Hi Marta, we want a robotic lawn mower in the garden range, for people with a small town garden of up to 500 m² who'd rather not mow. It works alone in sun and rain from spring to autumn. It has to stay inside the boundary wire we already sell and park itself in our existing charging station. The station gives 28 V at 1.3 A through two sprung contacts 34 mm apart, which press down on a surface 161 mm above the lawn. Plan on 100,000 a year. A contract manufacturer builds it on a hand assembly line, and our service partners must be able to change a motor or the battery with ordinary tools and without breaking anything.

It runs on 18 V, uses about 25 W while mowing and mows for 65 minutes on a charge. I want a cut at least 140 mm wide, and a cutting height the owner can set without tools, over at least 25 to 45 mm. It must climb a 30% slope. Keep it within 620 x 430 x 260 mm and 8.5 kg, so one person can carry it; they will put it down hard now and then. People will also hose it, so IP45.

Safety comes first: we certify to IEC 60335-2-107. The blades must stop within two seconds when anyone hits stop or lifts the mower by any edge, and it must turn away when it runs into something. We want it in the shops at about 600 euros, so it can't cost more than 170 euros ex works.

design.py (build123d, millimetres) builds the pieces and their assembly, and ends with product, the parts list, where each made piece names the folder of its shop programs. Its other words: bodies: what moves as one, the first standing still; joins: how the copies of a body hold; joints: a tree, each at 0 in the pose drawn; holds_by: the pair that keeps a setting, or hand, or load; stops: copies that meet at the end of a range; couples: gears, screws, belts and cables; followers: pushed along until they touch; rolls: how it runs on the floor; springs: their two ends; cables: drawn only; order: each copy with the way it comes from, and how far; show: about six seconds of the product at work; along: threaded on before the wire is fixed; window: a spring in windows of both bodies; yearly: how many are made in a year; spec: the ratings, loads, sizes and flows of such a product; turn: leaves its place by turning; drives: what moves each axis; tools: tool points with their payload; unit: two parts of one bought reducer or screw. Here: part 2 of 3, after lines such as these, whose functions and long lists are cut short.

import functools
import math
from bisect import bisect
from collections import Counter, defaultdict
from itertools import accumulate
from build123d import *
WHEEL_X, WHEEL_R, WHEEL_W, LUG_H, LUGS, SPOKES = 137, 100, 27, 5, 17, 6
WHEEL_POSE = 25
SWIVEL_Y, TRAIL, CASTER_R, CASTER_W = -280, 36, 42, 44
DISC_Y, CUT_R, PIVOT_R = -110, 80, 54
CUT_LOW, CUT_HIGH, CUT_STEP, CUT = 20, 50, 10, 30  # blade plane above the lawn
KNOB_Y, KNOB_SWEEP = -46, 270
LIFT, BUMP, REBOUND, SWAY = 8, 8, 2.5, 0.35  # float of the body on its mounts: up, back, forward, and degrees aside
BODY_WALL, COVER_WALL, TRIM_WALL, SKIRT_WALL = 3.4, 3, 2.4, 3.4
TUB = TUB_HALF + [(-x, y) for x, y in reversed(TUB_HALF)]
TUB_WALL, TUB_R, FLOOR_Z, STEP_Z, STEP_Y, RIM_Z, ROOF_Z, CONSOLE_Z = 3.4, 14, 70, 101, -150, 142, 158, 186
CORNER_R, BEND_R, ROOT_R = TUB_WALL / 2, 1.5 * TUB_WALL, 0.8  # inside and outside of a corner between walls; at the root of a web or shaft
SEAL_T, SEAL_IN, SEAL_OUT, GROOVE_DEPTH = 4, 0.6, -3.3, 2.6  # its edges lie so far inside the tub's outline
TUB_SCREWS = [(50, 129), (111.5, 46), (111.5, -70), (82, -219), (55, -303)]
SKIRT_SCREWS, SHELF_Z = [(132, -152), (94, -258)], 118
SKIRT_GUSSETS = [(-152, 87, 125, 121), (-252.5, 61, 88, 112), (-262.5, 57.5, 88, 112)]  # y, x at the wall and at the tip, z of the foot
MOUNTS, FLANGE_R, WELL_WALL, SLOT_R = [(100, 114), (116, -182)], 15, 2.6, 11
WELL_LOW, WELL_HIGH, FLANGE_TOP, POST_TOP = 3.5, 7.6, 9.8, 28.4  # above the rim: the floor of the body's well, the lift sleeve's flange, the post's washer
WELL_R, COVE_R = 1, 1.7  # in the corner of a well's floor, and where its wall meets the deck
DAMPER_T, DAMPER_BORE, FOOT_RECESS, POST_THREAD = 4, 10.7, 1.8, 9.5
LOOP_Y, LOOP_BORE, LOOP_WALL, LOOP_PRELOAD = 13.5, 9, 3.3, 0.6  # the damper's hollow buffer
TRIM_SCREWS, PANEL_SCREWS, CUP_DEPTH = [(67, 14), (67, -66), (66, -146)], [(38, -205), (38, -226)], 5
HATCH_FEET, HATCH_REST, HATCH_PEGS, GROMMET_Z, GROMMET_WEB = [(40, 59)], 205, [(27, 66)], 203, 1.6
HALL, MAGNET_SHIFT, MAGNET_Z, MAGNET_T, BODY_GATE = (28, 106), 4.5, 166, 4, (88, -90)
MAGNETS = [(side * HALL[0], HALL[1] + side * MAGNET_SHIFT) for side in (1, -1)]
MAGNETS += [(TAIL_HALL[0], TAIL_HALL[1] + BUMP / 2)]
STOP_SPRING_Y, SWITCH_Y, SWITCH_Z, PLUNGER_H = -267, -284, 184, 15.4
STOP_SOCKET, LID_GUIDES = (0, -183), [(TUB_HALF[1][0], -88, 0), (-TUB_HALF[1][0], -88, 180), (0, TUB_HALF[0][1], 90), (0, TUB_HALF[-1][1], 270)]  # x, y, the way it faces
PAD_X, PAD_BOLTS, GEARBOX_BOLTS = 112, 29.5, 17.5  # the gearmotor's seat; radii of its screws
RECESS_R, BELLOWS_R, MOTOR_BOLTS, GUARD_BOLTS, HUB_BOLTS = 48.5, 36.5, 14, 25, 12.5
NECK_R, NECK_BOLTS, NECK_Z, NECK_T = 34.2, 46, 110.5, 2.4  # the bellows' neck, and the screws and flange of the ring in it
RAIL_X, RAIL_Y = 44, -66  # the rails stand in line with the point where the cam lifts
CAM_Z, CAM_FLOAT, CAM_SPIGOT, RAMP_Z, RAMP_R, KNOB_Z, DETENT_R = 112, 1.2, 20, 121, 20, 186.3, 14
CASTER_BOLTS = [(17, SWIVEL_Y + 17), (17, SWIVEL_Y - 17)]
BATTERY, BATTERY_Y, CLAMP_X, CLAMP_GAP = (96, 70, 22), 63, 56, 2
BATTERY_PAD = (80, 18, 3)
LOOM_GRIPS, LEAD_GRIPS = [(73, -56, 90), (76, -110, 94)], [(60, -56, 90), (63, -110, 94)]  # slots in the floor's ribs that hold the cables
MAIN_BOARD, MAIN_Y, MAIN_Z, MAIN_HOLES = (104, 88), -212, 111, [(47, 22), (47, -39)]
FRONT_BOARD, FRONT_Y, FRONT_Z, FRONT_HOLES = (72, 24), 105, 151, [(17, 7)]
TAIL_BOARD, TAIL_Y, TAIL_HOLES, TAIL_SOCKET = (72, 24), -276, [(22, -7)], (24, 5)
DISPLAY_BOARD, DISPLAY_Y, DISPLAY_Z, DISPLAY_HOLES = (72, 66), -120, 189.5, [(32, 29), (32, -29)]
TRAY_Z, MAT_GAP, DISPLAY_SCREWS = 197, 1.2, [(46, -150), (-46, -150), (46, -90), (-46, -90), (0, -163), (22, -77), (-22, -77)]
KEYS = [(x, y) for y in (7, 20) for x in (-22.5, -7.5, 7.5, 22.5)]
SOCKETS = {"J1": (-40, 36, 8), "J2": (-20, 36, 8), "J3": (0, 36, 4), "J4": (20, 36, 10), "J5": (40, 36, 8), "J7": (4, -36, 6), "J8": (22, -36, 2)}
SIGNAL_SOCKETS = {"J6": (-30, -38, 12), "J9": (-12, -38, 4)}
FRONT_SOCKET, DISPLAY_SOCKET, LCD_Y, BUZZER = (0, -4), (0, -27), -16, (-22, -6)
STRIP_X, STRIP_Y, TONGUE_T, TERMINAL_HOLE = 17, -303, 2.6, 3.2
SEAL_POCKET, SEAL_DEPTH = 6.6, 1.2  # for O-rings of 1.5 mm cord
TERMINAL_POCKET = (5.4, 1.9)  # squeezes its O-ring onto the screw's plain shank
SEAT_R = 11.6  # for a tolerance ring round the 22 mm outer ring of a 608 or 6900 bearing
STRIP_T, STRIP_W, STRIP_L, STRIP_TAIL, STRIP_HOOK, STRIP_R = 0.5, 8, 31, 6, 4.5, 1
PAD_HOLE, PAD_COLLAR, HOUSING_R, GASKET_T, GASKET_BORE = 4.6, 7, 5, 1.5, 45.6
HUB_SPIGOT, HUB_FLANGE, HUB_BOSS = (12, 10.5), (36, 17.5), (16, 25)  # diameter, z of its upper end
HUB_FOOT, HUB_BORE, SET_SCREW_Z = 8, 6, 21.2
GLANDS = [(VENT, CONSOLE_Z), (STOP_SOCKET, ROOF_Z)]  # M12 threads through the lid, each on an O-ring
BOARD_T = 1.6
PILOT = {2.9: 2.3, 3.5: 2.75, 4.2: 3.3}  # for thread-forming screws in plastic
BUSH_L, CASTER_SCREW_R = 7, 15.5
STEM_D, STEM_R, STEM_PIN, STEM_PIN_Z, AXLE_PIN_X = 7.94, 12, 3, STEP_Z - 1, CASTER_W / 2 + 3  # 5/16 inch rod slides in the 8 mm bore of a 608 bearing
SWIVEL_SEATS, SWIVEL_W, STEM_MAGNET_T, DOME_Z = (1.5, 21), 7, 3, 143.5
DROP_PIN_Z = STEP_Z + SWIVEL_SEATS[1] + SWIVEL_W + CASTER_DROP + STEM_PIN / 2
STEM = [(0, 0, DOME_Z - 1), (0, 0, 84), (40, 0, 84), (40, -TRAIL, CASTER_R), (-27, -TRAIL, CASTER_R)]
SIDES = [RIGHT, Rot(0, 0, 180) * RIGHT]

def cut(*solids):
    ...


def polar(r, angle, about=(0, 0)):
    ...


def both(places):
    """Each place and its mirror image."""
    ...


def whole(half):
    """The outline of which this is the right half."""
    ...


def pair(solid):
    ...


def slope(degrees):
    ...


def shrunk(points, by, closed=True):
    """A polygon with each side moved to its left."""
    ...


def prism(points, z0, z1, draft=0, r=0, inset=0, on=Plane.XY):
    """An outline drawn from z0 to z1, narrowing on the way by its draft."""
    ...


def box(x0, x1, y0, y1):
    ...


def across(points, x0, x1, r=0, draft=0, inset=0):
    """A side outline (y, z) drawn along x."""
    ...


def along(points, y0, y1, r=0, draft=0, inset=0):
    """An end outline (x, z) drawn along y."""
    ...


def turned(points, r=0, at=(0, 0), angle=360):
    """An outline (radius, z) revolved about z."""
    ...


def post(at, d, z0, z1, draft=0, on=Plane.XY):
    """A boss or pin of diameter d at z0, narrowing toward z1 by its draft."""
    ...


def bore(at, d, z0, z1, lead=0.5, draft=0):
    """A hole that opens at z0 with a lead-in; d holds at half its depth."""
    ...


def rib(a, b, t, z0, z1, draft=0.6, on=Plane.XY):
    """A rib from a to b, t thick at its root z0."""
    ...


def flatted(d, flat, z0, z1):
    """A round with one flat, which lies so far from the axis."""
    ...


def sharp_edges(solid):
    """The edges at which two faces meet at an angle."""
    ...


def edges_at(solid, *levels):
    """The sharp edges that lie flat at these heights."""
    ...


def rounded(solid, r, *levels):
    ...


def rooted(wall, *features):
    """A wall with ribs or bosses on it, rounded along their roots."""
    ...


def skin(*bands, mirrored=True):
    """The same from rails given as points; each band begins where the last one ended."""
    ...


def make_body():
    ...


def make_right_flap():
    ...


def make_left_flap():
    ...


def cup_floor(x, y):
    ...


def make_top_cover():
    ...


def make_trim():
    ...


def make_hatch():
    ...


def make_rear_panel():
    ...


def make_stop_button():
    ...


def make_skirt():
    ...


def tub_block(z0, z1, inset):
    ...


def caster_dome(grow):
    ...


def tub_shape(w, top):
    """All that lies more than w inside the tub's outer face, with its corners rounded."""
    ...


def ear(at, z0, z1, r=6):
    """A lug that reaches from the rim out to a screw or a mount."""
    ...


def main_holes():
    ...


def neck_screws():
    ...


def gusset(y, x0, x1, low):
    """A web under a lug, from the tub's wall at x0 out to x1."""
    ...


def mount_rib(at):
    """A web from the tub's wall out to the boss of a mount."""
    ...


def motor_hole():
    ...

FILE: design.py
def make_lower_chassis():
    floor, step, wing = FLOOR_Z + TUB_WALL, STEP_Z + TUB_WALL, RIM_Z - TUB_WALL
    pad_screws = [polar(PAD_BOLTS, a) for a in (90, 210, 330)]
    half_w, half_l = BATTERY[0] / 2 + 1.5, BATTERY[1] / 2 + 1.5
    seats = [side * seat for side in SIDES for seat in [post((0, 0), 54, 98, PAD_X, 1.5), *(post(at, 9.4, 98, PAD_X, 1.5) for at in pad_screws)]]
    webs = [gusset(*row) for row in SKIRT_GUSSETS] + [mount_rib(at) for at in MOUNTS]  # they carry the lugs past the seal groove
    underside = prism(box(0, 150, -300, 150), wing, RIM_Z)
    with BuildPart() as tub:
        add(tub_shape(0, RIM_Z))
        add([prism(TUB, RIM_Z, RIM_Z - 4.8, 1, TUB_R, -7), prism(TUB, RIM_Z - 4.8, RIM_Z - 6.4, 78, TUB_R, -6.9)])  # rim
        fillet(sharp_edges(tub.part).filter_by_position(Axis.Z, RIM_Z - 6.4, RIM_Z - 6).filter_by(lambda edge: abs(edge.center().Y - SWIVEL_Y) > 20 or abs(edge.center().X) > 20), CORNER_R)
        add(caster_dome(TUB_WALL) - post((0, SWIVEL_Y), 50, 80, RIM_Z - 8))
        add([ear(at, RIM_Z, wing)[0] for at in both(TUB_SCREWS)])
        add([ear(at, RIM_Z, wing, 14)[0] for at in both(MOUNTS[:1])])
        add(pair(prism([(59, -268), (100, -265.5), (100, -250), (66, -247)], RIM_Z, wing, 1, [0, 5, 5, 0])))
        add(pair(prism([(80, -198), (128, -198), (140, -145), (91, -135)], RIM_Z, wing, 1, [0, 12, 7, 0])))
        add([post(at, 8.6, wing + 1, 128, 1) for at in both(TUB_SCREWS)])
        add(pair(rooted(underside, *webs, *(post(at, 11.5, wing + 1, 129, 1) for at in MOUNTS)) - underside))
        add(rooted(tub_shape(0, RIM_Z), *seats, *(half for web in webs for half in pair(web))))
        cut(caster_dome(0), tub_shape(TUB_WALL, RIM_Z + 6))
        cut(prism(TUB, RIM_Z, RIM_Z - GROOVE_DEPTH, 0, TUB_R, SEAL_OUT - 0.4) - prism(TUB, RIM_Z + 1, RIM_Z - 3, 0, TUB_R, SEAL_IN + 0.4))  # seal groove
        cut(*(side * hole for side in SIDES for hole in [motor_hole(), *(bore(at, PILOT[4.2], PAD_X, 100) for at in pad_screws)]))
        cut(*(bore(at, PILOT[4.2], RIM_Z, 129.8) for at in both(TUB_SCREWS)), *(post(at, 4.6, 130, 150) for at in both(SKIRT_SCREWS)), *(post(at, 6, 150, RIM_Z - POST_THREAD - 1) for at in both(MOUNTS)))
        # cutting module: bellows hole and its ring's bosses, rail sockets, the bearing of the height cam's spigot
        cut(post((0, DISC_Y), 2 * BELLOWS_R, 95, 110))
        add([Pos(0, DISC_Y) * post(at, 6.6, step - 1, NECK_Z, 1) for at in neck_screws()])
        cut(*(Pos(0, DISC_Y) * bore(at, PILOT[2.9], NECK_Z, NECK_Z - 7.7, 0.3) for at in neck_screws()))
        add([post(at, 11.4, floor - 1, RAIL_SEAT, 1) for at in RAILS] + [post((0, KNOB_Y), 19.6, floor - 1, CAM_Z - CAM_FLOAT, 0.6)])
        fillet(tub.edges(Select.NEW), ROOT_R)
        cut(*(bore(at, 5.95, RAIL_SEAT, RAIL_Z) for at in RAILS))
        cut(bore((0, KNOB_Y), 13, CAM_Z - CAM_FLOAT, floor, 0.6, 0.6))
        # caster, board and battery
        add([post(at, 7.6, step - 1, 115, 1) for at in both(CASTER_BOLTS)])
        cut(*(bore(at, PILOT[3.5], STEP_Z, 112.6) for at in both(CASTER_BOLTS)))
        add([post(at, 6.6, step - 1, MAIN_Z, 1) for at in main_holes()] + [post((0, MAIN_Y + y), 4, step - 1, MAIN_Z, 1) for y in (25, -26)])
        cut(*(bore(at, PILOT[2.9], MAIN_Z, 102.6, 0.3) for at in main_holes()))
        add([post((x, BATTERY_Y - 8), 8.4, floor - 1, floor + BATTERY[2] + CLAMP_GAP, 1) for x in (CLAMP_X, -CLAMP_X)])
        fillet(tub.edges(Select.NEW), ROOT_R)
        cut(*(bore((x, BATTERY_Y - 8), PILOT[3.5], floor + BATTERY[2] + CLAMP_GAP, floor + 0.5, draft=0.6) for x in (CLAMP_X, -CLAMP_X)))
        add([rib((-30, BATTERY_Y + y), (30, BATTERY_Y + y), 2.4, floor - 1, floor + 9) for y in (half_l, -half_l)])
        add([rib((x, BATTERY_Y + 4), (x, BATTERY_Y + 24), 2.4, floor - 1, floor + 9) for x in (half_w, -half_w)])
        floor_ribs = [((14, -30), (98, -30), 20), ((28, -56), (98, -56), 20), ((50, -110), (96.5, -110), 24), ((64, 42), (98, 42), 20)]
        add(rooted(tub.part, *(half for a, b, h in floor_ribs for half in pair(rib(a, b, 2.6, floor - 1, floor + h)))), mode=Mode.REPLACE)
        add(rib((-50.5, 108), (50.5, 108), 2.6, floor - 1, floor + 20))
        grips = [(3.8, at) for at in both(LOOM_GRIPS)] + [(6.2, at) for at in LEAD_GRIPS]
        cut(*(along([(x - w / 2, z - 2), (x + w / 2, z - 2), (x + w / 2 + 0.15, z + 6), (x - w / 2 - 0.15, z + 6)], y - 3, y + 3, [1.5, 1.5, 0, 0]) for w, (x, y, z) in grips))
    return tub.part


def make_chassis_seal():
    with BuildPart() as seal:  # its free section; the upper chassis squeezes it by a third
        add(prism(TUB, 0, SEAL_T, 0, TUB_R, SEAL_OUT))
        cut(prism(TUB, -1, SEAL_T + 1, 0, TUB_R, SEAL_IN))
    return seal.part


def lid_shape(w, foot):
    """All that lies more than w inside the roof and its console, with the corners rounded."""
    roof = rounded(tub_block(foot, ROOF_Z - w, w), BEND_R - w, ROOF_Z - w)
    console = rounded(prism(box(-58, 58, -168, 60), 150, CONSOLE_Z - w, 2, 12, w), BEND_R - w, CONSOLE_Z - w)
    return rounded(roof.fuse(console), CORNER_R + w, ROOF_Z - w)


def display_holes():
    return [(x, DISPLAY_Y + y) for x, y in both(DISPLAY_HOLES)]


def sensor_holes():
    return [(x, FRONT_Y + y) for x, y in both(FRONT_HOLES)] + [(x, TAIL_Y + y) for x, y in both(TAIL_HOLES)]


def lid_guide():
    """A tapered blade that enters the tub before cam and rails meet their bores; x points outward from the tub's outline."""
    face, tip = -TUB_WALL - 0.35, RIM_Z - 15
    return rib((face - 7, 0), (face + 1.5, 0), 2.6, ROOF_Z - TUB_WALL + 1, tip) - along([(face, RIM_Z), (face - 0.1, RIM_Z - 3), (face - 3.5, tip - 1), (0, tip - 1), (0, RIM_Z)], -2, 2)


def knob_turn(cut_height):
    """How far the knob stands from its drawn place at a cutting height."""
    return -(cut_height - CUT) * KNOB_SWEEP / (CUT_HIGH - CUT_LOW)


def make_upper_chassis():
    flange, ceiling, inside = RIM_Z + TUB_WALL, ROOF_Z - TUB_WALL, CONSOLE_Z - TUB_WALL
    tray, knob = box(-41, 41, DISPLAY_Y - 38, DISPLAY_Y + 38), (0, KNOB_Y)
    with BuildPart() as top:
        add([prism(TUB, RIM_Z, flange, 1, TUB_R, -7), lid_shape(0, RIM_Z)])
        fillet(Wire.combine(edges_at(top.part, flange)).sort_by(SortBy.LENGTH)[0].edges(), CORNER_R)
        add(prism(tray, CONSOLE_Z - 1, TRAY_Z, 1, 5) - prism(tray, TRAY_Z + 1, CONSOLE_Z - 2, 1, 5, 2.6))  # display tray
        fillet(edges_at(top.part, CONSOLE_Z), ROOT_R)
        add([ear(at, RIM_Z, flange)[0] for at in both(TUB_SCREWS)])
        cut(lid_shape(TUB_WALL, RIM_Z - 1))
        cut(*(post(at, 4.6, 140, 150) for at in both(TUB_SCREWS)))
        add([rib((-w, y), (w, y), 2.2, ceiling + 1, ceiling - 6) for w, y in ((79, 76), (74.5, -199), (65.5, -234))])
        add([Pos(x, y) * Rot(0, 0, turn) * lid_guide() for x, y, turn in LID_GUIDES])
        # rail sockets; the knob's thrust ring, seal, stop and detent
        add([post(at, 11.6, inside + 1, RAIL_SOCKET, 1) for at in RAILS])
        cut(*(bore(at, 6.15, RAIL_SOCKET, RAIL_Z + RAIL_L + 0.6, 1) for at in RAILS))
        add([post(knob, 19, inside + 1, inside - 2.6), post(knob, 20, CONSOLE_Z - 1, KNOB_Z), post((DETENT_R, KNOB_Y), 9.6, inside + 1, 171.5, 1)])
        cut(bore(knob, 12.4, inside - 2.6, KNOB_Z, 0.6), bore(knob, 15.2, KNOB_Z, CONSOLE_Z - 2.6), post((DETENT_R, KNOB_Y), 5.25, 190, 173.6))
        add(Pos(*knob) * Rot(0, 0, knob_turn(CUT_LOW) + 10) * turned(box(21, 24, CONSOLE_Z - 1, CONSOLE_Z + 3), angle=340 - KNOB_SWEEP))
        cut(*(rib(polar(25.5, knob_turn(h), knob), polar(31, knob_turn(h), knob), 1.2, CONSOLE_Z + 1, CONSOLE_Z - 0.5) for h in range(CUT_LOW, CUT_HIGH + 1, CUT_STEP)))
        # the display's bosses, its cable duct and the buzzer's sound hole
        add([post(at, 6.8, CONSOLE_Z - 3, TRAY_Z + MAT_GAP, 1) for at in DISPLAY_SCREWS] + [post(at, 6.2, CONSOLE_Z - 1, DISPLAY_Z, 1) for at in display_holes()] + [post((0, DISPLAY_Y + 13.5), 4, CONSOLE_Z - 1, DISPLAY_Z, 1)])
        add([post(at, 6.2, inside + 1, DISPLAY_Z - 10.2, 1) for at in display_holes()])
        cut(*(bore(at, PILOT[2.9], TRAY_Z + MAT_GAP, CONSOLE_Z, 0.3) for at in DISPLAY_SCREWS), *(bore(at, PILOT[2.9], DISPLAY_Z, DISPLAY_Z - 8.6, 0.3) for at in display_holes()))
        cut(prism(box(-13, 13, -153, -139), 175, CONSOLE_Z + 1, r=2), post((BUZZER[0], DISPLAY_Y + BUZZER[1]), 14, 175, CONSOLE_Z + 1))
        # sensor boards, vent, the stop switch's socket and charging screws
        add([post(at, 6.4, z0, z1, 1) for at in sensor_holes() for z0, z1 in ((ceiling + 1, FRONT_Z), (ROOF_Z - 1, FRONT_Z + 10.2))])
        cut(*(bore(at, PILOT[2.9], FRONT_Z, FRONT_Z + 8.6, 0.3) for at in sensor_holes()))
        cut(*(post(at, 12.3, z - 6, z + 1).fuse(post(at, 15.6, z - SEAL_DEPTH, z + 1)) for at, z in GLANDS))
        cut(*(post((x, STRIP_Y), TERMINAL_HOLE, 150, 160).fuse(post((x, STRIP_Y), TERMINAL_POCKET[0], ROOF_Z - TERMINAL_POCKET[1], 160)) for x in (STRIP_X, -STRIP_X)))
    return top.part


def make_display_cover():
    plan = whole([(28, 49.6), (52.4, 42), (52.4, -41), (8, -50)])
    with BuildPart() as cover:
        add([rounded(prism(plan, 0, 2.4, r=5), 2.2, 2.4), prism(plan, 0, -5.5, 1, 5)])
        cut(rounded(prism(plan, -6, 0, 1, 5, 1.9), 1, 0))  # the rim keeps it flat on the keypad's bead
        with BuildSketch():
            with Locations(*((x, y - DISPLAY_Y) for x, y in DISPLAY_SCREWS)):
                Circle(1.65)
            with Locations(*KEYS):
                RectangleRounded(10.6, 8.6, 2.3)
        extrude(amount=2.4, mode=Mode.SUBTRACT)
    return cover.part

def make_keypad():
    plan = box(-41, 41, -38, 38)
    with BuildPart() as mat:  # clear and unbroken, it seals the display tray; the cover squeezes its bead by a quarter
        add(prism(plan, 0, MAT_GAP - 0.1, r=5))
        add(prism(plan, 1, MAT_GAP + 0.4, 0, 5, 0.9) - prism(plan, 0, 2, 0, 5, 2.1))
        add([prism(box(x - 5, x + 5, y - 4, y + 4), 1, 5, 3, 2) for x, y in KEYS] + [post(at, 3.4, 0.5, -3.6, 2) for at in KEYS])
    return mat.part


def make_battery_clamp():
    reach = BATTERY[1] / 2
    with BuildPart() as clamp:
        with BuildSketch():
            SlotOverall(2 * CLAMP_X + 14, 22)
            with Locations((0, 8)):
                Rectangle(30, 2 * reach + 5.6)
            with Locations((CLAMP_X, 0), (-CLAMP_X, 0)):
                Circle(2, mode=Mode.SUBTRACT)
        extrude(amount=2.8)
        add([rib((-15, 8 + y), (15, 8 + y), 2.4, 0, -9) for y in (reach + 1.6, -reach - 1.6)])
        add([rib((-50, y), (50, y), 2, 2, 8) for y in (7, -7)])
    return clamp.part


def make_battery_pad():
    with BuildPart() as pad:  # the clamp squeezes it by a third
        with BuildSketch():
            RectangleRounded(*BATTERY_PAD[:2], 3)
        extrude(amount=BATTERY_PAD[2])
    return pad.part


def make_charging_tongue():
    plan = whole([(28, -297), (28, -322), (24, -337), (13, -346)])
    with BuildPart() as tongue:
        add(prism(plan, TONGUE_T, -6.5, 3, 3))
        cut(prism(plan, -7, 0, 1, 3, 2.6), across([(-325, -8), (-290, -8), (-290, 0), (-323, 0)], -40, 40))
        cut(*(post((x, STRIP_Y), TERMINAL_HOLE, -1, 4) for x in (STRIP_X, -STRIP_X)))
        cut(*pair(prism(box(STRIP_X - 4.3, STRIP_X + 4.3, STRIP_Y - STRIP_L - 0.3, STRIP_Y - STRIP_L + 1.9), -1, 4)))
    return tongue.part


def make_charging_strip():
    t, r, end = STRIP_T, STRIP_R, -STRIP_L
    with BuildPart() as strip:
        add(across([(STRIP_TAIL, 0), (STRIP_TAIL, t), (end, t), (end, -STRIP_HOOK), (end + t, -STRIP_HOOK), (end + t, 0)], -STRIP_W / 2, STRIP_W / 2, [0, 0, r + t, 0, 0, r]))
        cut(post((0, 0), TERMINAL_HOLE, -1, 1))
    return strip.part


def bare_board(size, holes):
    with BuildPart() as board:
        with BuildSketch():
            Rectangle(*size)
            with Locations(*both(holes)):
                Circle(1.6, mode=Mode.SUBTRACT)
        extrude(amount=BOARD_T)
    return board.part


def make_main_board():
    return bare_board(MAIN_BOARD, MAIN_HOLES)


def make_sensor_board():
    return bare_board(FRONT_BOARD, FRONT_HOLES)


def make_tail_board():
    return bare_board(TAIL_BOARD, TAIL_HOLES)


def make_display_board():
    return bare_board(DISPLAY_BOARD, DISPLAY_HOLES)


# ---------------------------------------------------------------- body mounts
def loop_tip():
    return LOOP_Y + LOOP_BORE / 2 + LOOP_WALL


def damper_plan():
    """x, y and radius of its corners: two lobes behind that seat the body, one to each side, and the loop ahead."""
    r = LOOP_BORE / 2 + LOOP_WALL
    lobes = [(*polar(radius, a + turn), 1) for a, tip in ((300, SLOT_R + 0.2), (360, SLOT_R - 0.7)) for radius, turn in ((8.4, -20), (tip, -10), (tip, 10), (8.4, 20))]
    half = [*lobes, (3.6, 6.4, 1), (r, 10, 4), (r, loop_tip(), r - 0.1)]
    return half + [(-x, y, radius) for x, y, radius in reversed(half)]


def make_damper():
    # In 60 Shore A its loop flattens at about 1.2 N/mm, until it closes on itself at the end of the bump.
    # The four hold the body forward with 3 N; 17 N push it the 3 mm that count as a collision, and 41 N all 8.
    with BuildPart() as damper:
        add(prism([p[:2] for p in damper_plan()], WELL_LOW, WELL_LOW + DAMPER_T, r=[p[2] for p in damper_plan()]))
        cut(post((0, 0), DAMPER_BORE, 0, FLANGE_TOP), post((0, LOOP_Y), LOOP_BORE, 0, FLANGE_TOP))
    return damper.part


def make_lift_sleeve():
    low, high, top = WELL_LOW - 0.1, WELL_HIGH + 0.2, POST_TOP - LIFT
    with BuildPart() as sleeve:  # its bore has a waist, so that it rocks on the post and can't jam
        add(turned([(3.5, 0), (4.7, 0), (5, 0.3), (5, low), (5.5, low), (5.5, high), (FLANGE_R, high), (FLANGE_R, FLANGE_TOP), (4.5, FLANGE_TOP), (4.35, top), (3.5, top), (3.12, FLANGE_TOP)], [0] * 6 + [WELL_R] + [0] * 5))
    return sleeve.part


def make_mount_foot():
    with BuildPart() as foot:  # the body's well slides between it and the sleeve's flange
        add(turned([(5.08, FOOT_RECESS), (9, FOOT_RECESS), (9.1, 0), (FLANGE_R - 0.1, 0), (FLANGE_R, WELL_LOW - 0.1), (5.25, WELL_LOW - 0.1), (5.08, WELL_LOW - 0.3)]))
    return foot.part


def coil(outer, wire, length):
    with BuildPart() as spring:
        add(turned(box(outer / 2 - wire, outer / 2, 0, length)))
    return spring.part


LIFT_SPRING, STOP_SPRING, DETENT_SPRING = (10.8, 0.7, POST_TOP - FLANGE_TOP), (7, 0.7, 11.3), (4.8, 0.6, 9.3)  # outer, wire, fitted length


def make_lift_spring():
    return coil(*LIFT_SPRING)


def make_stop_spring():
    return coil(*STOP_SPRING)


def make_detent_spring():
    return coil(*DETENT_SPRING)


# ---------------------------------------------------------------- drive wheels; z runs outward
FACE_Z, WHEEL_WALL, SPOKE_W, POCKET = 26.5, 3.2, 23, 12
RING_R, RING_W = 86.5, 4.5
PEGS = [polar(36, 60 * k) for k in range(SPOKES)] + [polar(RING_R - RING_W / 2, 30 + 60 * k) for k in range(SPOKES)]
PEG_D, PEG_L, PEG_PROUD = 2.5, 7.5, 3.8
SHAFT_D, SHAFT_FLAT, SHAFT_END, CAP_SEAT, CAP_FLAT = 10, 4, 156, 22, 13.95
BEARING_END, SEAL_SEAT, HOUSING_H = 8, 10, 16.5  # in the motor housing, from its joint face


def sector(inset, z):
    """The window between two spokes."""
    half, r = SPOKE_W / 2 + inset, RING_R - RING_W - inset
    tip = 180 / SPOKES - math.degrees(math.asin(half / r))
    a, b, apex = Vector(*polar(r, -tip), z), Vector(*polar(r, tip), z), Vector(half / math.sin(math.pi / SPOKES), 0, z)
    face = Face(Wire([Edge.make_line(apex, a), Edge.make_three_point_arc(a, (r, 0, z), b), Edge.make_line(b, apex)]))
    return face.fillet_2d(3, face.vertices()).outer_wire()


def spoke_slot(grow, z0, z1):
    return prism(box(43, 95, -7.2, 7.2), z0, z1, r=[7, 0, 0, 7], inset=-grow)


def around(solid, count, start=0):
    return [solid.rotate(Axis.Z, start + 360 * k / count) for k in range(count)]


def cap_windows():
    """Through the hub, under the three lips that hold the cap."""
    return around(turned(box(12.6, 14.5, CAP_SEAT - 4, CAP_SEAT + 1.8), angle=24), 3, -12)


def make_wheel():
    mid, r, t, web = WHEEL_W / 2, WHEEL_R, WHEEL_WALL, SHAFT_END - WHEEL_X
    pocket = lambda w: rounded(Solid.make_loft([sector(0.3 - w, FACE_Z + 0.5), sector(4.8 - w * 0.75, FACE_Z - POCKET - w)], ruled=True), (t + w * 0.7) / 2, FACE_Z - POCKET - w)
    lug = lambda end: prism([(r - 2, -3.2), (r + LUG_H, -1.7), (r + LUG_H, 1.7), (r - 2, 3.2)], mid, end, 1.5, [0, 0.8, 0.8, 0])
    with BuildPart() as wheel:
        add(turned([(0, 0), (r - 0.3, 0), (r, mid), (r - 0.3, WHEEL_W - 1), (RING_R + 0.4, FACE_Z + 1), (RING_R + 0.3, FACE_Z), (0, FACE_Z)], [0, 0, 0, 3, 0, 0, 0]))
        room = turned([(9, -1), (r - t - 0.2, -1), (r - t - 0.6, FACE_Z - t - 0.6), (17, FACE_Z - t), (16.6, web), (9.3, web)], [0, 0, t / 2, t / 2, 0, t / 2])
        room = room.cut(*around(pocket(t), SPOKES, 30))
        room = room.fillet(t / 2, sharp_edges(room).filter_by_position(Axis.Z, FACE_Z - t - 1, FACE_Z))
        ribs = around(rib((8, 0), (30, 0), 2.4, FACE_Z, 2), SPOKES, 30) + [one for a in (20, 40) for one in around(rib((76, 0), (r - 2, 0), 2.4, FACE_Z, 2), SPOKES, a)]
        cut(room.cut(*ribs, *(post(at, 6.4, FACE_Z, FACE_Z - PEG_L, 1) for at in PEGS)))
        cut(*around(pocket(0), SPOKES, 30))
        add(around(spoke_slot(-0.25, FACE_Z - 1, FACE_Z + 1) & post((0, 0), 2 * RING_R + 2, 0, 40), SPOKES)[1:])
        add(around(lug(WHEEL_W - 1.8), LUGS) + around(lug(0.8), LUGS, 180 / LUGS))
        # hub with two flats in its bore, and the seats of cap and insert
        add(post((0, 0), 18, 0, -5, 1))
        cut(Solid.intersect(*around(flatted(SHAFT_D + 0.12, SHAFT_FLAT + 0.06, -6, web).solid(), 2)).solid(), bore((0, 0), SHAFT_D - 1.8, -5, -3, 1.4), post((0, 0), 5.4, web - 1, 30))
        lips = around(turned([(14, CAP_SEAT + 1.8), (15, CAP_SEAT + 1.8), (15, FACE_Z - 0.5), (14.5, FACE_Z - 0.5), (14, FACE_Z - 1.8)], angle=24), 3, -12)
        cut(post((0, 0), 29, 30, CAP_SEAT).cut(*lips), *cap_windows())
        cut(*(bore(at, PEG_D + 0.25, FACE_Z, FACE_Z - PEG_L - 0.1, 0.3, 0.6) for at in PEGS))
    return wheel.part


def make_wheel_insert():
    with BuildPart() as insert:
        add(post((0, 0), 2 * RING_R, 0, 2.3))
        cut(*around(Solid.extrude(Face(sector(0, -1)), (0, 0, 4)), SPOKES, 30))
        loops = around(prism(box(29, 60, -SPOKE_W / 2 - 0.5, SPOKE_W / 2 + 0.5), -1, 3, r=[11, 0, 0, 11]), SPOKES)
        cut(post((0, 0), 90, -1, 3).cut(*loops), *around(spoke_slot(0, -1, 3), SPOKES)[1:])
        fillet([edge for edge in insert.edges().filter_by(Axis.Z) if edge.center().length > RING_R - 0.1 and abs(edge.center().Y) > 1], 4.5)
        add([post(at, PEG_D + 0.2, 0.5, -PEG_L - PEG_PROUD, 0.6) for at in PEGS])
    return insert.part


def make_wheel_cap():
    with BuildPart() as cap:  # its bead snaps under the hub's lips
        add(turned([(12.6, 0), (13.8, 0), (14.4, 0.9), (14.4, 1.15), (13.9, 1.8), (13.75, 7), (0, 7.4), (0, 5.8), (12.4, 5.4)], [0, 0, 0, 0, 0, 1.2, 0, 0, 0]))
        cut(prism(box(-16, -CAP_FLAT, -6, 6), -1, 3))  # a flat on the bead, between two lips, keeps the gate's vestige off the hub
    return cap.part


def housing_plan():
    return [polar(r, a + turn) for a in (90, 210, 330) for r, turn in ((30.5, -38), (37.5, -9), (37.5, 9), (30.5, 38))]


def make_motor_housing():
    with BuildPart() as housing:  # carries the outboard 6900 bearing and the shaft seal
        add([prism(housing_plan(), 0, 3.5, 1, HOUSING_R), post((0, 0), 28.6, 3, HOUSING_H, 1)])
        add([post(polar(PAD_BOLTS, a), PAD_COLLAR, 0, -1) for a in (90, 210, 330)] + [turned([(21.15, 0), (22.65, 0), (22.6, -2.5), (22.3, -3), (21.5, -3), (21.2, -2.5)])])  # stops for the gasket, and the pilot
        add(around(along([(12.5, 3), (24, 3), (12.5, 15)], -1.1, 1.1, draft=0) & prism(box(0, 30, -1.1, 1.1), 3, 16, 1), 3, 90))
        cut(turned([(0, -0.1), (SEAT_R + 0.6, -0.1), (SEAT_R, 2), (SEAT_R, BEARING_END), (0, BEARING_END)]))
        # the seal's seat opens outward: until the seal goes in, a tube reaches through it and backs the bearing's inner ring
        cut(bore((0, 0), 20, HOUSING_H, SEAL_SEAT, 0.6, 0.6), post((0, 0), 17, BEARING_END - 1, SEAL_SEAT + 1))
        cut(*(post(polar(PAD_BOLTS, a), PAD_HOLE, -2, 5) for a in (90, 210, 330)), *(post(polar(GEARBOX_BOLTS, a), 3.3, -1, 5) for a in (30, 150, 270)))
        cut(*(post(polar(GEARBOX_BOLTS, a), SEAL_POCKET, -1, SEAL_DEPTH) for a in (30, 150, 270)))
    return housing.part


def make_motor_gasket():
    with BuildPart() as gasket:  # squeezed to 1
        add(prism(housing_plan(), 0, GASKET_T, r=HOUSING_R))
        cut(post((0, 0), GASKET_BORE, -1, 2), *(post(polar(PAD_BOLTS, a), PAD_COLLAR + 0.4, -1, 2) for a in (90, 210, 330)))
    return gasket.part


# ---------------------------------------------------------------- caster
def make_caster_half():
    half, r = CASTER_W / 2, CASTER_R
    tread = lambda w: [(r - w, 0), (r - 0.6 - w, 11 - w * 0.2), (r - 5 - w * 0.7, half - 1.2 - w * 0.8), (19.3 + w, half - w)]
    screws, pilots = [polar(CASTER_SCREW_R, a) for a in (45, 225)], [polar(CASTER_SCREW_R, a) for a in (135, 315)]
    with BuildPart() as wheel:
        add(turned([(0, 0), *tread(0), (19.2, half - 2), (0, half - 2)], [0, 0, 18 - 2, 7, 0, 0, 0]))
        room = turned([(8.3, -1), (r - 2.8, -1), *tread(2.8)[1:], (21.8, half - 4.6), (8.6, half - 4.6)], [0, 0, 13, 4.5, 0, 0, 0])
        cut(room.cut(*(post(at, 9.2, -2, half, -0.6) for at in screws), *(post(at, 6.2, -2, half, -0.6) for at in pilots)))
        cut(*around(prism([(r + 1, -2.2), (r + 1, 2.2), (r - 1, 1), (r - 1, -1)], -1, 18, -0.7), 16, 180 / 16))  # grooves across the tread
        # hub bore and the screws that join the halves
        cut(post((0, 0), 12, half - 2, 0, 0.6), post((0, 0), 12.7, -1, half - 2 - BUSH_L, 0.6))
        cut(*(post(at, 6.2, half, 3, 0.6).fuse(post(at, 3.2, -1, 4)) for at in screws), *(bore(at, PILOT[2.9], 0, 14, 0.3, 0.6) for at in pilots))
    return wheel.part


def make_caster_bush():
    with BuildPart() as bush:  # its flange is the wheel's hub cap
        add(turned([(4.1, -BUSH_L), (5.6, -BUSH_L), (6.04 - (BUSH_L - 0.7) * slope(0.6), 0.7 - BUSH_L), (6.04, 0), (18.8, 0), (18.74, 1.7), (7.5, 1.7), (7, 2.3), (4.1, 2.3)]))
    return bush.part


def make_caster_stem():
    with BuildPart() as stem:
        with BuildLine():
            FilletPolyline(*STEM, radius=STEM_R)
        with BuildSketch(Plane.XY.offset(STEM[0][2])):
            Circle(STEM_D / 2)
        sweep()
        # for the pins that carry the lower bearing, end the drop and keep the wheel off the bend; they lie on the neutral axis
        cut(*(post((0, z), STEM_PIN, -5, 5, on=Plane.YZ) for z in (STEM_PIN_Z, DROP_PIN_Z)), post((AXLE_PIN_X, CASTER_R), STEM_PIN, TRAIL - 5, TRAIL + 5, on=Plane.XZ))
    return stem.part


def make_caster_housing():
    bolts = [(x, y - SWIVEL_Y) for x, y in both(CASTER_BOLTS)]
    low, high = SWIVEL_SEATS
    top = high + SWIVEL_W
    with BuildPart() as housing:  # seats for two 608 bearings
        add([prism(box(-22.5, 22.5, -22.5, 22.5), 0, -3.4, 1, 5.5), post((0, 0), 28.2, 0, top, 0.6)])
        cut(turned([(0, -4), (SEAT_R + 0.5, -4), (SEAT_R, low), (SEAT_R, low + SWIVEL_W), (9.6, low + SWIVEL_W), (9.4, high), (SEAT_R, high), (SEAT_R, top - 0.5), (SEAT_R + 0.5, top + 0.1), (0, top + 0.1)]))
        cut(*(post(at, 3.9, -4, 1) for at in bolts))
    return housing.part


# ---------------------------------------------------------------- cutting module, with z from the blade plane
GUARD_TOP, CUP_Z, CUP_FLOOR, CUP_TOP, CUP_R, FINGER_R = 24.8, 26, 29, 123.6, 30.5, 3
MOTOR_Z, MOTOR_D, MOTOR_PILOT, MOTOR_COLLAR = CUP_FLOOR + 1, 42, 16, 5.6
RAIL_Z, RAIL_L, RAIL_SEAT, RAIL_SOCKET = 72.4, 110, 81, 174  # the rails are shut in between the chassis halves
RAILS = both([(RAIL_X, RAIL_Y)])
RAIL_BORES = {(x, y - DISC_Y): d for (x, y), d in zip(RAILS, (6.2, 6.7))}  # the wider one takes up the error in their spacing
EAR_Z, WEB_Z = RAIL_SEAT - CUT_LOW + 0.4, 97  # the guides are 62 long and the load hangs 44 behind them: it slides up to a friction of 0.7
GUARD_RIM, GUARD_DROP, GUARD_MOUTH = 3, -4, 110  # the guard's wall comes down past the blades, but for so many degrees at the front


def cable_way():
    return along([(-7, CUP_TOP + 1), (-5, 86), (5, 86), (7, CUP_TOP + 1)], -34, -20, [0, 4, 4, 0])


def make_motor_cup():
    nose = RAMP_Z - CUT_LOW + FINGER_R / math.cos(math.atan(ramp_rise() / (RAMP_R - 3)))
    guard = [polar(GUARD_BOLTS, a) for a in (30, 150, 270)]
    with BuildPart() as cup:
        add(post((0, 0), 2 * CUP_R, CUP_Z, CUP_TOP, -0.8))
        add([post(at, 12.6, CUP_TOP, EAR_Z, 0.6) for at in RAIL_BORES] + pair(rib(polar(CUP_R - 1, 45), (RAIL_X - 3, RAIL_Y - DISC_Y - 3), 3.6, CUP_TOP, WEB_Z)))
        fillet(sharp_edges(cup.part).filter_by_position(Axis.Z, WEB_Z + 1, CUP_TOP - 1), ROOT_R)
        reach = KNOB_Y - DISC_Y - RAMP_R + 3.6
        add([rib((0, CUP_R - 1), (0, reach), 3.2, CUP_TOP, nose), post((0, nose), 2 * FINGER_R, 1 - CUP_R, -reach, on=Plane.XZ) & prism(box(-1.4, 1.4, 0, 60), nose - 4, nose + 0.5, -0.6)])  # the finger that rides on the cam
        cut(rounded(post((0, 0), 2 * CUP_R - 5.6, CUP_FLOOR, CUP_TOP + 1, -0.8), 1.4, CUP_FLOOR).cut(*(post(at, 7.2, CUP_FLOOR - 1, CUP_FLOOR + 9, 1) for at in guard)))
        cut(cable_way())
        add([post(polar(MOTOR_BOLTS, a), MOTOR_COLLAR, CUP_FLOOR, MOTOR_Z) for a in (90, 210, 330)])
        cut(*(bore(at, d, z, WEB_Z) for at, d in RAIL_BORES.items() for z in (CUP_TOP, EAR_Z)), post((0, 0), MOTOR_PILOT + 0.1, CUP_Z - 1, MOTOR_Z))
        cut(*(post(polar(MOTOR_BOLTS, a), 3.3, CUP_Z - 1, MOTOR_Z + 1) for a in (90, 210, 330)), *(bore(at, PILOT[3.5], CUP_Z, CUP_FLOOR + 7.5) for at in guard))
    return cup.part


def make_cup_gasket():
    with BuildPart() as gasket:  # squeezed to 1 between the cup and the motor
        with BuildSketch():
            Circle(MOTOR_D / 2)
            Circle(MOTOR_PILOT / 2, mode=Mode.SUBTRACT)
            with PolarLocations(MOTOR_BOLTS, 3, 90):
                Circle(MOTOR_COLLAR / 2 + 0.2, mode=Mode.SUBTRACT)
        extrude(amount=GASKET_T)
    return gasket.part


def ramp_rise():
    """Rise of the height cam for each radian."""
    return (CUT_HIGH - CUT_LOW) / math.radians(KNOB_SWEEP)


def make_height_cam():
    """z is from the cam's underside; the ramp's foot lies toward +x. It hangs from the knob on the lid, and its spigot is free to float in the tub."""
    foot, top = RAMP_Z - CAM_Z, KNOB_Z - CAM_Z
    turns = range(-30, KNOB_SWEEP + 21, 10)
    helix = lambda r, up: [Vector(*polar(r, a), foot + ramp_rise() * math.radians(a) + up) for a in turns]
    with BuildPart() as cam:
        add(turned([(0, 0), (RAMP_R + 0.4, 0), (RAMP_R - 0.1, foot + 32), (RAMP_R - 2.9, foot + 32), (RAMP_R - 3.4, 3), (0, 3)], [0, 0, 0, 0, 1.5, 0]))
        cut(skin([helix(12, 0), helix(24, 0)], [helix(24, 45)], [helix(12, 45)], [helix(12, 0)], mirrored=False))
        cut(Rot(0, 0, KNOB_SWEEP + 19) * turned(box(12, 24, 5.5, 60), angle=45).rotate(Axis((RAMP_R, 0, 5.5), (1, 0, 0)), 1))
        add([post((0, 0), 15.4, 2, top - 6.7, 0.6), turned([(0, top - 7), (6, top - 7), (6, top - 1), (5.3, top), (0, top)])])
        add(turned([(0, 1), (6.6, 1), (6.6 - CAM_SPIGOT * slope(0.6), 1 - CAM_SPIGOT), (5.7, -CAM_SPIGOT), (0, -CAM_SPIGOT)]))
        fillet(edges_at(cam.part, 0, 3).filter_by(lambda edge: edge.radius < RAMP_R / 2), ROOT_R)
        add(flatted(9, 3.3, top - 1, top + 4.6) & turned([(0, top - 1), (5, top - 1), (5, top + 3.4), (3.8, top + 4.6), (0, top + 4.6)]))
        cut(post((0, 0), 9, -CAM_SPIGOT - 1, top - 5, 0.7), bore((0, 0), PILOT[2.9], top + 4.6, top - 3.6, 0.3))
    return cam.part


def cam_turn():
    return -90 - (CUT - CUT_LOW) * KNOB_SWEEP / (CUT_HIGH - CUT_LOW)


def make_height_knob():
    with BuildPart() as knob:  # the pointer lies toward +x
        add([post((0, 0), 40, 0, 2.6), turned(box(18, 24, 0, 2.6), angle=20).rotate(Axis.Z, -10), post((0, 0), 14.6, 2, 7, 1)])
        add([rib(polar(6, a), polar(19.5, a), 3.4, 2, 14, 2) for a in (45, 135, 225, 315)])
        cut(flatted(9.12, 3.38, -1, 4.6).rotate(Axis.Z, cam_turn()), post((0, 0), 3.2, 4, 8))
        cut(*(post(polar(DETENT_R, -knob_turn(h)), 3.8, -1, 3) for h in range(CUT_LOW, CUT_HIGH + 1, CUT_STEP)))
    return knob.part


def make_bellows():
    """z is from the top of the guard. Its neck is squeezed between the tub's hole and the ring, its foot between guard and cup."""
    # Its folds are deep and of even wall, so that at the lowest cut the module's weight still keeps the finger on the cam.
    top, t, folds, depth, bend = STEP_Z - CUT - GUARD_TOP, 1, 3, 12, 0.6
    pitch = (top - 9) / folds
    zig = [(NECK_R + depth * (k % 2), 4 + pitch * k / 2) for k in range(2 * folds + 1)]
    lip = [(NECK_R, top + TUB_WALL + 2), (BELLOWS_R + 0.5, top + TUB_WALL + 2), (BELLOWS_R + 2, top + TUB_WALL - 0.3), (BELLOWS_R + 0.4, top + TUB_WALL - 0.3), (BELLOWS_R + 0.4, top + 0.3), (BELLOWS_R + 3, top + 0.3), (BELLOWS_R + 3, top - 2), (NECK_R + t, top - 2)]
    outer = shrunk([lip[0], *zig[::-1], (NECK_R, 0)], t, closed=False)[1:]
    inside, outside = ([bend + t * (k % 2 == side) for k in range(len(zig))] for side in (0, 1))
    with BuildPart() as bellows:
        add(turned([(28.4, 0), (28.4, 1.5), (NECK_R, 1.5), *zig, *lip, *outer], [0] * 3 + inside + [0] * len(lip) + outside + [0]))
    return bellows.part


def make_bellows_ring():
    """z is from the underside of its flange. Its spigot squeezes the bellows' neck by a fifth, and its shoulder holds the lip down."""
    lip, tip, r = STEP_Z + TUB_WALL + 1.8 - NECK_Z, STEP_Z - 1.5 - NECK_Z, NECK_R + 0.15
    with BuildPart() as ring:
        add(turned([(r - 1.9, tip), (r - 0.8, tip), (r - 0.06, tip + 1.3), (r, lip), (r + 1.6, lip), (r + 1.7, 0), (r + 5, 0), (r + 5, NECK_T), (r - 1.2, NECK_T), (r - 1.7, NECK_T - 0.6)]))
        add(around(prism(box(r + 3, NECK_BOLTS + 4.5, -4.5, 4.5), 0, NECK_T, r=[0, 4.4, 4.4, 0]), 3, 30))
        cut(*(post(at, 3.3, -1, 3) for at in neck_screws()))
    return ring.part


def make_guard():
    r = CUT_R + 7
    with BuildPart() as guard:
        add(turned([(19.5, 22), (32.3, 22), (44.3, 15.5), (r - 3.6, 15.5), (r - 2.8, GUARD_RIM), (r, GUARD_RIM), (r - 0.8, 18.4), (45, 18.4), (33, GUARD_TOP), (28, GUARD_TOP), (28, CUP_Z), (19.5, CUP_Z)], [0, 2, 4, 2, 0, 0, 4, 2, 0, 0, 0, 0]))
        wall = turned([(r - 2.8, GUARD_RIM), (r - 2.6, GUARD_DROP), (r - 0.3, GUARD_DROP), (r, GUARD_RIM)])
        add(wall - prism([(0, 0), polar(2 * r, 90 - GUARD_MOUTH / 2), polar(2 * r, 90 + GUARD_MOUTH / 2)], GUARD_RIM + 1, GUARD_DROP - 1, -10))
        cut(*(post(polar(GUARD_BOLTS, a), 3.9, 20, 28) for a in (30, 150, 270)))
    return guard.part


def make_hub():
    with BuildPart() as hub:
        add([post((0, 0), d, HUB_FOOT if k == 0 else HUB_SPIGOT[1], z) for k, (d, z) in enumerate((HUB_SPIGOT, HUB_FLANGE, HUB_BOSS))])
        ends = hub.edges().filter_by(GeomType.CIRCLE).sort_by(Axis.Z)
        chamfer([ends[0], ends[-1]], 0.5)
        cut(bore((0, 0), HUB_BORE, HUB_FOOT, SET_SCREW_Z, 0.3), bore((0, 0), HUB_BORE, HUB_BOSS[1], SET_SCREW_Z, 0.3))
        cut(*(post(polar(HUB_BOLTS, a), 4, HUB_FOOT, SET_SCREW_Z) for a in (60, 180, 300)), post((0, SET_SCREW_Z), 4, 0, 9, on=Plane.YZ))
    return hub.part


def make_blade_disc():
    pivots = [polar(PIVOT_R, a) for a in (0, 120, 240)]
    with BuildPart() as disc:
        add(turned([(6.05, 7.5), (29, 7.5), (43, 1.2), (66, 1.2), (66, 4.2), (43.7, 4.2), (29.7, 10.5), (6.05, 10.5)], [0, 4, 4, 0, 1.5, 4, 4, 0]))
        add([post(at, 10.4, 3, 11.5, 1) for at in pivots] + around(along([(30, 9.5), (44, 3), (51, 3), (51, 9.5)], -1, 1) & prism(box(20, 60, -1, 1), 2, 10, 1), 3))
        cut(*(post(at, 5, 0, 9.4) for at in pivots), *(post(polar(HUB_BOLTS, a), 4.4, 6, 12) for a in (60, 180, 300)))
    return disc.part


BLADE_L, BLADE_W, BLADE_T, BLADE_EYE, BEVEL = 35, 18, 0.6, 5.4, 15


def blade_tip():
    return round(math.sqrt(CUT_R**2 - (BLADE_W / 2) ** 2) - PIVOT_R, 1)


def make_blade():
    half, tip = BLADE_W / 2, blade_tip()
    land = half - BLADE_T / slope(BEVEL)
    with BuildPart() as blade:  # ground along both edges, so that it cuts either way round
        add(across([(-half, 0), (half, 0), (land, BLADE_T), (-land, BLADE_T)], tip - BLADE_L, tip))
        cut(post((0, 0), BLADE_EYE, -1, 1))
    return blade.part


# ---------------------------------------------------------------- bought parts
def solid_of(*adds, less=()):
    with BuildPart() as part:
        add(list(adds))
        if less:
            cut(*less)
    return part.part


def hexagon(across_flats, z0, z1):
    return prism([polar(across_flats / math.sqrt(3), 60 * k) for k in range(6)], z0, z1)


def cross(d, z0, z1):
    return [prism(box(-a, a, -b, b), z0, z1) for a, b in ((d * 0.42, d * 0.1), (d * 0.1, d * 0.42))]


def make_tapping_screw(d, length):
    h = 0.83 * d
    return solid_of(turned([(0, -length), (0.1 * d, -length), (d / 2, 0.8 * d - length), (d / 2, 0), (0.95 * d, 0), (0.95 * d, 0.58 * h), (0.62 * d, h), (0, h)]), less=cross(d, h * 0.5, h + 1))


def make_pan_screw(d, length):
    head, h = {3: (5.6, 2.4), 4: (8, 3.1), 5: (9.5, 3.7)}[d]
    return solid_of(turned([(0, -length), (0.38 * d, -length), (d / 2, 0.12 * d - length), (d / 2, 0), (head / 2, 0), (head / 2, 0.45 * h), (0.3 * head, h), (0, h)]), less=cross(d, h * 0.5, h + 1))


def make_ring(bore_d, outer, width):
    return solid_of(turned(box(bore_d / 2, outer / 2, 0, width)))


def ball_row(play=0):
    return turned(box(6, 8.6 + play, 2 - play, SWIVEL_W - 2 + play))


def make_swivel_inner():
    return solid_of(make_ring(8, 12.5, SWIVEL_W), ball_row())


def make_swivel_outer():
    return solid_of(make_ring(13.1, 22, SWIVEL_W), less=[ball_row(0.05)])


def make_nut(d, across_flats, height):
    return solid_of(hexagon(across_flats, 0, height), less=[post((0, 0), d, -1, height + 1)])


def make_insert(d, length):
    return solid_of(turned(box(d / 2, d / 2 + 0.5, -length, 0)))


def make_dowel(d, length):
    return solid_of(turned([(0, 0), (0.4 * d, 0), (d / 2, d / 10), (d / 2, length - d / 10), (0.4 * d, length), (0, length)]))


def make_spring_pin(d, length):
    r = d / 2 + 0.04
    tube = turned([(r - 0.6, 0), (r - 0.25, 0), (r, 0.6), (r, length - 0.6), (r - 0.25, length), (r - 0.6, length)])
    return solid_of(tube, less=[prism(box(0, d, -0.15, 0.15), -1, length + 1)])


def make_set_screw():
    return solid_of(turned([(0, -5), (1.55, -5), (2, -4.5), (2, 0), (0, 0)]), less=[hexagon(2, -2, 1)])


def make_shoulder_screw():
    return solid_of(turned([(0, -POST_THREAD), (2.5, -POST_THREAD), (2.5, 0), (3, 0), (3, 30), (5, 30), (5, 34.5), (0, 34.5)]), less=[hexagon(3, 32, 35)])


def make_blade_screw():
    return solid_of(turned([(0, -6), (2, -6), (2, 0), (2.5, 0), (2.5, 1.2), (5, 1.2), (4.4, 3), (0, 3)]), less=cross(4, 1.9, 4))


def make_push_on_washer(d):
    r = d / 2
    return solid_of(turned([(r - 0.1, 0.9), (r + 1.6, 0), (r + 3.5, 0), (r + 3.5, 0.3), (r + 1.7, 0.3), (r - 0.1, 1.25)]))


def make_tolerance_ring(width):
    return solid_of(turned(box(10.9, SEAT_R + 0.1, 0.2, width - 0.2)), less=[prism(box(0, 20, -0.4, 0.4), -1, width + 1)])


def make_grommet():
    w = GROMMET_WEB
    return solid_of(turned([(2, -w), (4.75, -w), (4.75, 0), (3.2, 0), (3.2, w), (4.75, w), (4.75, 2 * w), (2, 2 * w)], [0.6, 1, 0, 0, 0, 0, 1, 0.6]))


def make_ring_terminal():
    eye = prism(box(-3.25, 3.25, -3.25, 7), 0, -0.8, r=[3.2, 3.2, 1.5, 1.5])
    return solid_of(eye, post((0, -1.8), 3.4, -6, -12, on=Plane.XZ), less=[post((0, 0), TERMINAL_HOLE, -1, 1)])


def make_o_ring(bore_d, cord):
    with BuildPart() as ring:
        Torus((bore_d + cord) / 2, cord / 2)
    return ring.part


def make_ball():
    with BuildPart() as ball:
        Sphere(2.5)
    return ball.part


def make_shaft_seal():
    return solid_of(turned([(4.9, 0), (6, 0), (7, 4), (8.5, 4), (8.5, 0), (10.12, 0), (10.12, 6), (6, 6), (4.9, 1.5)]))


def make_wheel_motor():
    return solid_of(turned([(2.53, 20), (7, 20), (7, 24), (21, 24), (21, 70), (2.53, 70), (2.53, 66), (11.4, 66), (11.4, 28), (2.53, 28)], [0, 1, 0, 2, 0, 0, 0, 0, 0, 0]))


def make_wheel_rotor():
    return solid_of(turned([(0, 21), (2.5, 21), (2.5, 28.1), (11, 28.1), (11, 65.9), (2.5, 65.9), (2.5, 75.6), (0, 75.6)]))

def make_gearbox():
    face = PAD_X + 1
    body = turned([(3, 70), (21, 70), (21, face), (11, face), (11, face + 2), (9, face + 2), (9, face), (5.03, face), (5.03, 100.1), (15.2, 100.1), (15.2, 75.9), (3, 75.9)])
    return solid_of(body, less=[post(polar(GEARBOX_BOLTS, a), 3, face + 1, face - 8) for a in (30, 150, 270)])


def make_gearbox_output():
    shaft = turned([(0, 76), (15, 76), (15, 100), (SHAFT_D / 2, 100), (SHAFT_D / 2, SHAFT_END - 0.6), (SHAFT_D / 2 - 0.6, SHAFT_END), (2.5, SHAFT_END), (2.5, SHAFT_END - 12), (0, SHAFT_END - 12)])
    return solid_of(shaft, less=pair(prism(box(SHAFT_FLAT, 9, -9, 9), 130, 160)))


def make_blade_motor():
    z, r, pilot = MOTOR_Z, MOTOR_D / 2, MOTOR_PILOT / 2
    can = turned([(3.03, z - 3), (pilot, z - 3), (pilot, z), (r, z), (r, z + 52), (0, z + 52), (0, z + 50), (3.03, z + 50), (3.03, z + 46), (11.4, z + 46), (11.4, z + 8), (3.03, z + 8)], [0, 0, 0, 0, 2, 0, 0, 0, 0, 0, 0, 0])
    return solid_of(can, less=[post(polar(MOTOR_BOLTS, a), 3, z - 1, z + 7) for a in (90, 210, 330)])


def make_blade_rotor():
    z = MOTOR_Z
    return solid_of(turned([(0, 9), (2.6, 9), (2.99, 9.4), (2.99, z + 8.1), (11, z + 8.1), (11, z + 45.9), (2.99, z + 45.9), (2.99, z + 49), (0, z + 49)]), less=[prism(box(2.5, 5, -4, 4), SET_SCREW_Z - 3, SET_SCREW_Z + 3)])


def make_battery():
    w, l, h = BATTERY
    return solid_of(along(box(-w / 2, w / 2, 0, h), -l / 2, l / 2, 6))


def make_stop_switch():
    return solid_of(turned([(0, -16), (7, -16), (7, -2), (8.2, -2), (8.2, 0), (5, 0), (5, 10), (3.05, 10), (3.05, 5), (4, 5), (4, 0), (0, 0)]))


def make_switch_plunger():
    return solid_of(turned([(0, 3.3), (3.9, 3.3), (3.9, 5), (3, 5), (3, PLUNGER_H), (0, PLUNGER_H)], [0, 0, 0, 0, 0.6, 0]))


def make_socket(ways):
    half = (ways * 1.5 + 3.6) / 2
    return solid_of(prism(box(-half, half, -3.7, 3.7), 0, 9.9), prism(box(1.4 - half, half - 1.4, -3.4, 3.4), 9.9, 17), prism(box(-1.7, 1.7, 3.4, 5.4), 6, 15))


def make_signal_socket(ways):
    half = (ways - 1) * 1.25 / 2 + 2.25
    return solid_of(prism(box(-half, half, -2.1, 2.1), 0, 4.2), prism(box(1 - half, half - 1, -1.6, 2.1), 4.2, 7.3))


def make_stop_socket():
    shell = turned([(0, -10), (6, -10), (6, 0), (9, 0), (9, 2), (4.8, 2), (4.8, 22), (0, 22)], [0, 0, 0, 0, 0, 0, 3, 0])
    return solid_of(shell, hexagon(14, 2, 5), post((0, 17), 7, 0, 20, on=Plane.XZ))


def make_display():
    return solid_of(prism(box(-26.5, 26.5, -13.5, 13.5), 0, 5, r=1))


def make_vent():
    return solid_of(turned([(4, -10), (6, -10), (6, 0), (9, 0), (9, 2), (0, 2), (0, 1), (4, 1)]), hexagon(15, 2, 7))


# ---------------------------------------------------------------- places
FLIP = Rot(180, 0, 0)
CUTTER, SWIVEL = Pos(0, DISC_Y, CUT), Pos(0, SWIVEL_Y, 0)
CASTER = SWIVEL * Pos(0, -TRAIL, CASTER_R) * Rot(0, 90, 0)
HALVES = [CASTER, CASTER * Rot(0, 180, 0)]
WHEELS = [side * Rot(0, 0, WHEEL_POSE) for side in SIDES]
PIVOTS = [CUTTER * Rot(0, 0, a) * Pos(PIVOT_R, 0, 0) for a in (0, 120, 240)]
BATTERY_Z, BALL_Z, EYE_Z = FLOOR_Z + TUB_WALL, KNOB_Z - 1.62, ROOF_Z - TUB_WALL
CLAMP_Z = BATTERY_Z + BATTERY[2] + CLAMP_GAP
SENSOR, TAIL, DISPLAY = (Pos(0, y, z) * Rot(0, 180, 0) for y, z in ((FRONT_Y, FRONT_Z), (TAIL_Y, FRONT_Z), (DISPLAY_Y, DISPLAY_Z)))  # z points down
MAGNET_SEAT = DROP_PIN_Z + STEM_PIN / 2

if __name__ == "__main__":
    big_screw, mid_screw, small_long, small = (make_tapping_screw(*size) for size in ((4.2, 13), (3.5, 13), (2.9, 13), (2.9, 9.5)))
    m3_short, m3, m3_long, m4, m5 = (make_pan_screw(*size) for size in ((3, 8), (3, 10), (3, 12), (4, 10), (5, 12)))
    wheel, insert, cap, housing, gasket = make_wheel(), make_wheel_insert(), make_wheel_cap(), make_motor_housing(), make_motor_gasket()
    motor, rotor, gearbox, output, lip_seal = make_wheel_motor(), make_wheel_rotor(), make_gearbox(), make_gearbox_output(), make_shaft_seal()
    wheel_inner, wheel_outer, stem_inner, stem_outer = make_ring(10, 13.8, 6), make_ring(14.4, 22, 6), make_swivel_inner(), make_swivel_outer()
    half, bush, shim, push_on = make_caster_half(), make_caster_bush(), make_ring(8.1, 12, 1), make_push_on_washer(8)
    stem_pin, terminal_seal = make_spring_pin(STEM_PIN, 12), make_o_ring(2.8, 1.5)
    wheel_band, stem_band, foot_clip, grommet = make_tolerance_ring(6), make_tolerance_ring(SWIVEL_W), make_push_on_washer(10), make_grommet()
    damper, sleeve, foot, lift_spring, shoulder_screw = make_damper(), make_lift_sleeve(), make_mount_foot(), make_lift_spring(), make_shoulder_screw()
    m4_insert, m5_insert, m5_washer, m6_washer, m3_nut = make_insert(4, 6), make_insert(5, POST_THREAD), make_ring(5.3, 10, 1), make_ring(6.4, 12, 1.6), make_nut(3, 5.5, 2.4)
    blade, blade_screw, rail, strip, magnet = make_blade(), make_blade_screw(), make_dowel(6, RAIL_L), make_charging_strip(), make_ring(3.2, 12, MAGNET_T)
    socket, signal = {ways: make_socket(ways) for *_, ways in SOCKETS.values()}, {ways: make_signal_socket(ways) for *_, ways in SIGNAL_SOCKETS.values()}
    sockets = lambda ways, table=SOCKETS, kind=socket: [Pos(x, MAIN_Y + y, MAIN_Z + BOARD_T) * kind[n] for x, y, n in table.values() if n == ways]
    gland_seal, gland_nut = make_o_ring(12, 1.5), make_nut(12, 18, 6)
    strips, screw_seal, eye, wave_washer = (STRIP_X, -STRIP_X), make_o_ring(3, 1.5), make_ring_terminal(), make_ring(3.2, 7, 0.5)
    assembly = Compound(children=[
        Pos() * make_lower_chassis(),  # Lower chassis-1
        Pos() * make_upper_chassis(),  # Upper chassis-1
        Pos(0, 0, RIM_Z - (GROOVE_DEPTH + SEAL_T) / 2) * make_chassis_seal(),  # Chassis seal-1
        Pos() * make_skirt(),  # Rear skirt-1
        *[Pos(*at, RIM_Z + TUB_WALL) * big_screw for at in both(TUB_SCREWS)],  # Chassis screw
        *[Pos(*at, RIM_Z) * big_screw for at in both(SKIRT_SCREWS)],  # Skirt screw
        Pos() * make_body(),  # Body-1
        Pos() * make_right_flap(),  # Right wheel flap-1
        Pos() * make_left_flap(),  # Left wheel flap-1
        Pos() * make_top_cover(),  # Top cover-1
        Pos() * make_trim(),  # Trim-1
        Pos() * make_hatch(),  # Hatch-1
        *[Pos(*at, GROMMET_Z) * grommet for at in both(HATCH_PEGS)],  # Hatch grommet
        Pos() * make_rear_panel(),  # Rear panel-1
        *[Pos(x, y, cup_floor(x, y) - 2.5) * FLIP * small for x, y in both(TRIM_SCREWS + PANEL_SCREWS)],  # Trim screw
        Pos() * make_stop_button(),  # Stop button-1
        Pos(0, STOP_SPRING_Y, 190) * make_stop_spring(),  # Stop spring-1
        Pos(0, SWITCH_Y, SWITCH_Z) * make_stop_switch(),  # Stop switch-1
        Pos(0, SWITCH_Y, SWITCH_Z) * make_switch_plunger(),  # Switch plunger-1
        Pos(0, SWITCH_Y, SWITCH_Z + BODY_WALL) * make_nut(10, 16, 5),  # Switch nut-1
        Pos(*STOP_SOCKET, ROOF_Z) * make_stop_socket(),  # Stop socket-1
        *[Pos(*at, MAGNET_Z - MAGNET_T) * magnet for at in MAGNETS],  # Magnet
        *[Pos(*at, MAGNET_Z - MAGNET_T) * FLIP * small_long for at in MAGNETS],  # Magnet screw
        *[Pos(*at, RIM_Z) * m5_insert for at in both(MOUNTS)],  # Mount insert
        *[Pos(*at, RIM_Z) * damper for at in both(MOUNTS)],  # Damper
        *[Pos(*at, RIM_Z) * sleeve for at in both(MOUNTS)],  # Lift sleeve
        *[Pos(*at, RIM_Z) * foot for at in both(MOUNTS)],  # Mount foot
        *[Pos(*at, RIM_Z + FOOT_RECESS) * FLIP * foot_clip for at in both(MOUNTS)],  # Foot clip
        *[Pos(*at, RIM_Z + FLANGE_TOP) * lift_spring for at in both(MOUNTS)],  # Lift spring
        *[Pos(*at, RIM_Z + POST_TOP) * m6_washer for at in both(MOUNTS)],  # Mount washer
        *[Pos(*at, RIM_Z) * shoulder_screw for at in both(MOUNTS)],  # Mount post
        *[side * motor for side in SIDES],  # Wheel motor
        *[side * rotor for side in SIDES],  # Wheel rotor
        *[side * gearbox for side in SIDES],  # Gearbox
        *[place * output for place in WHEELS],  # Gearbox output
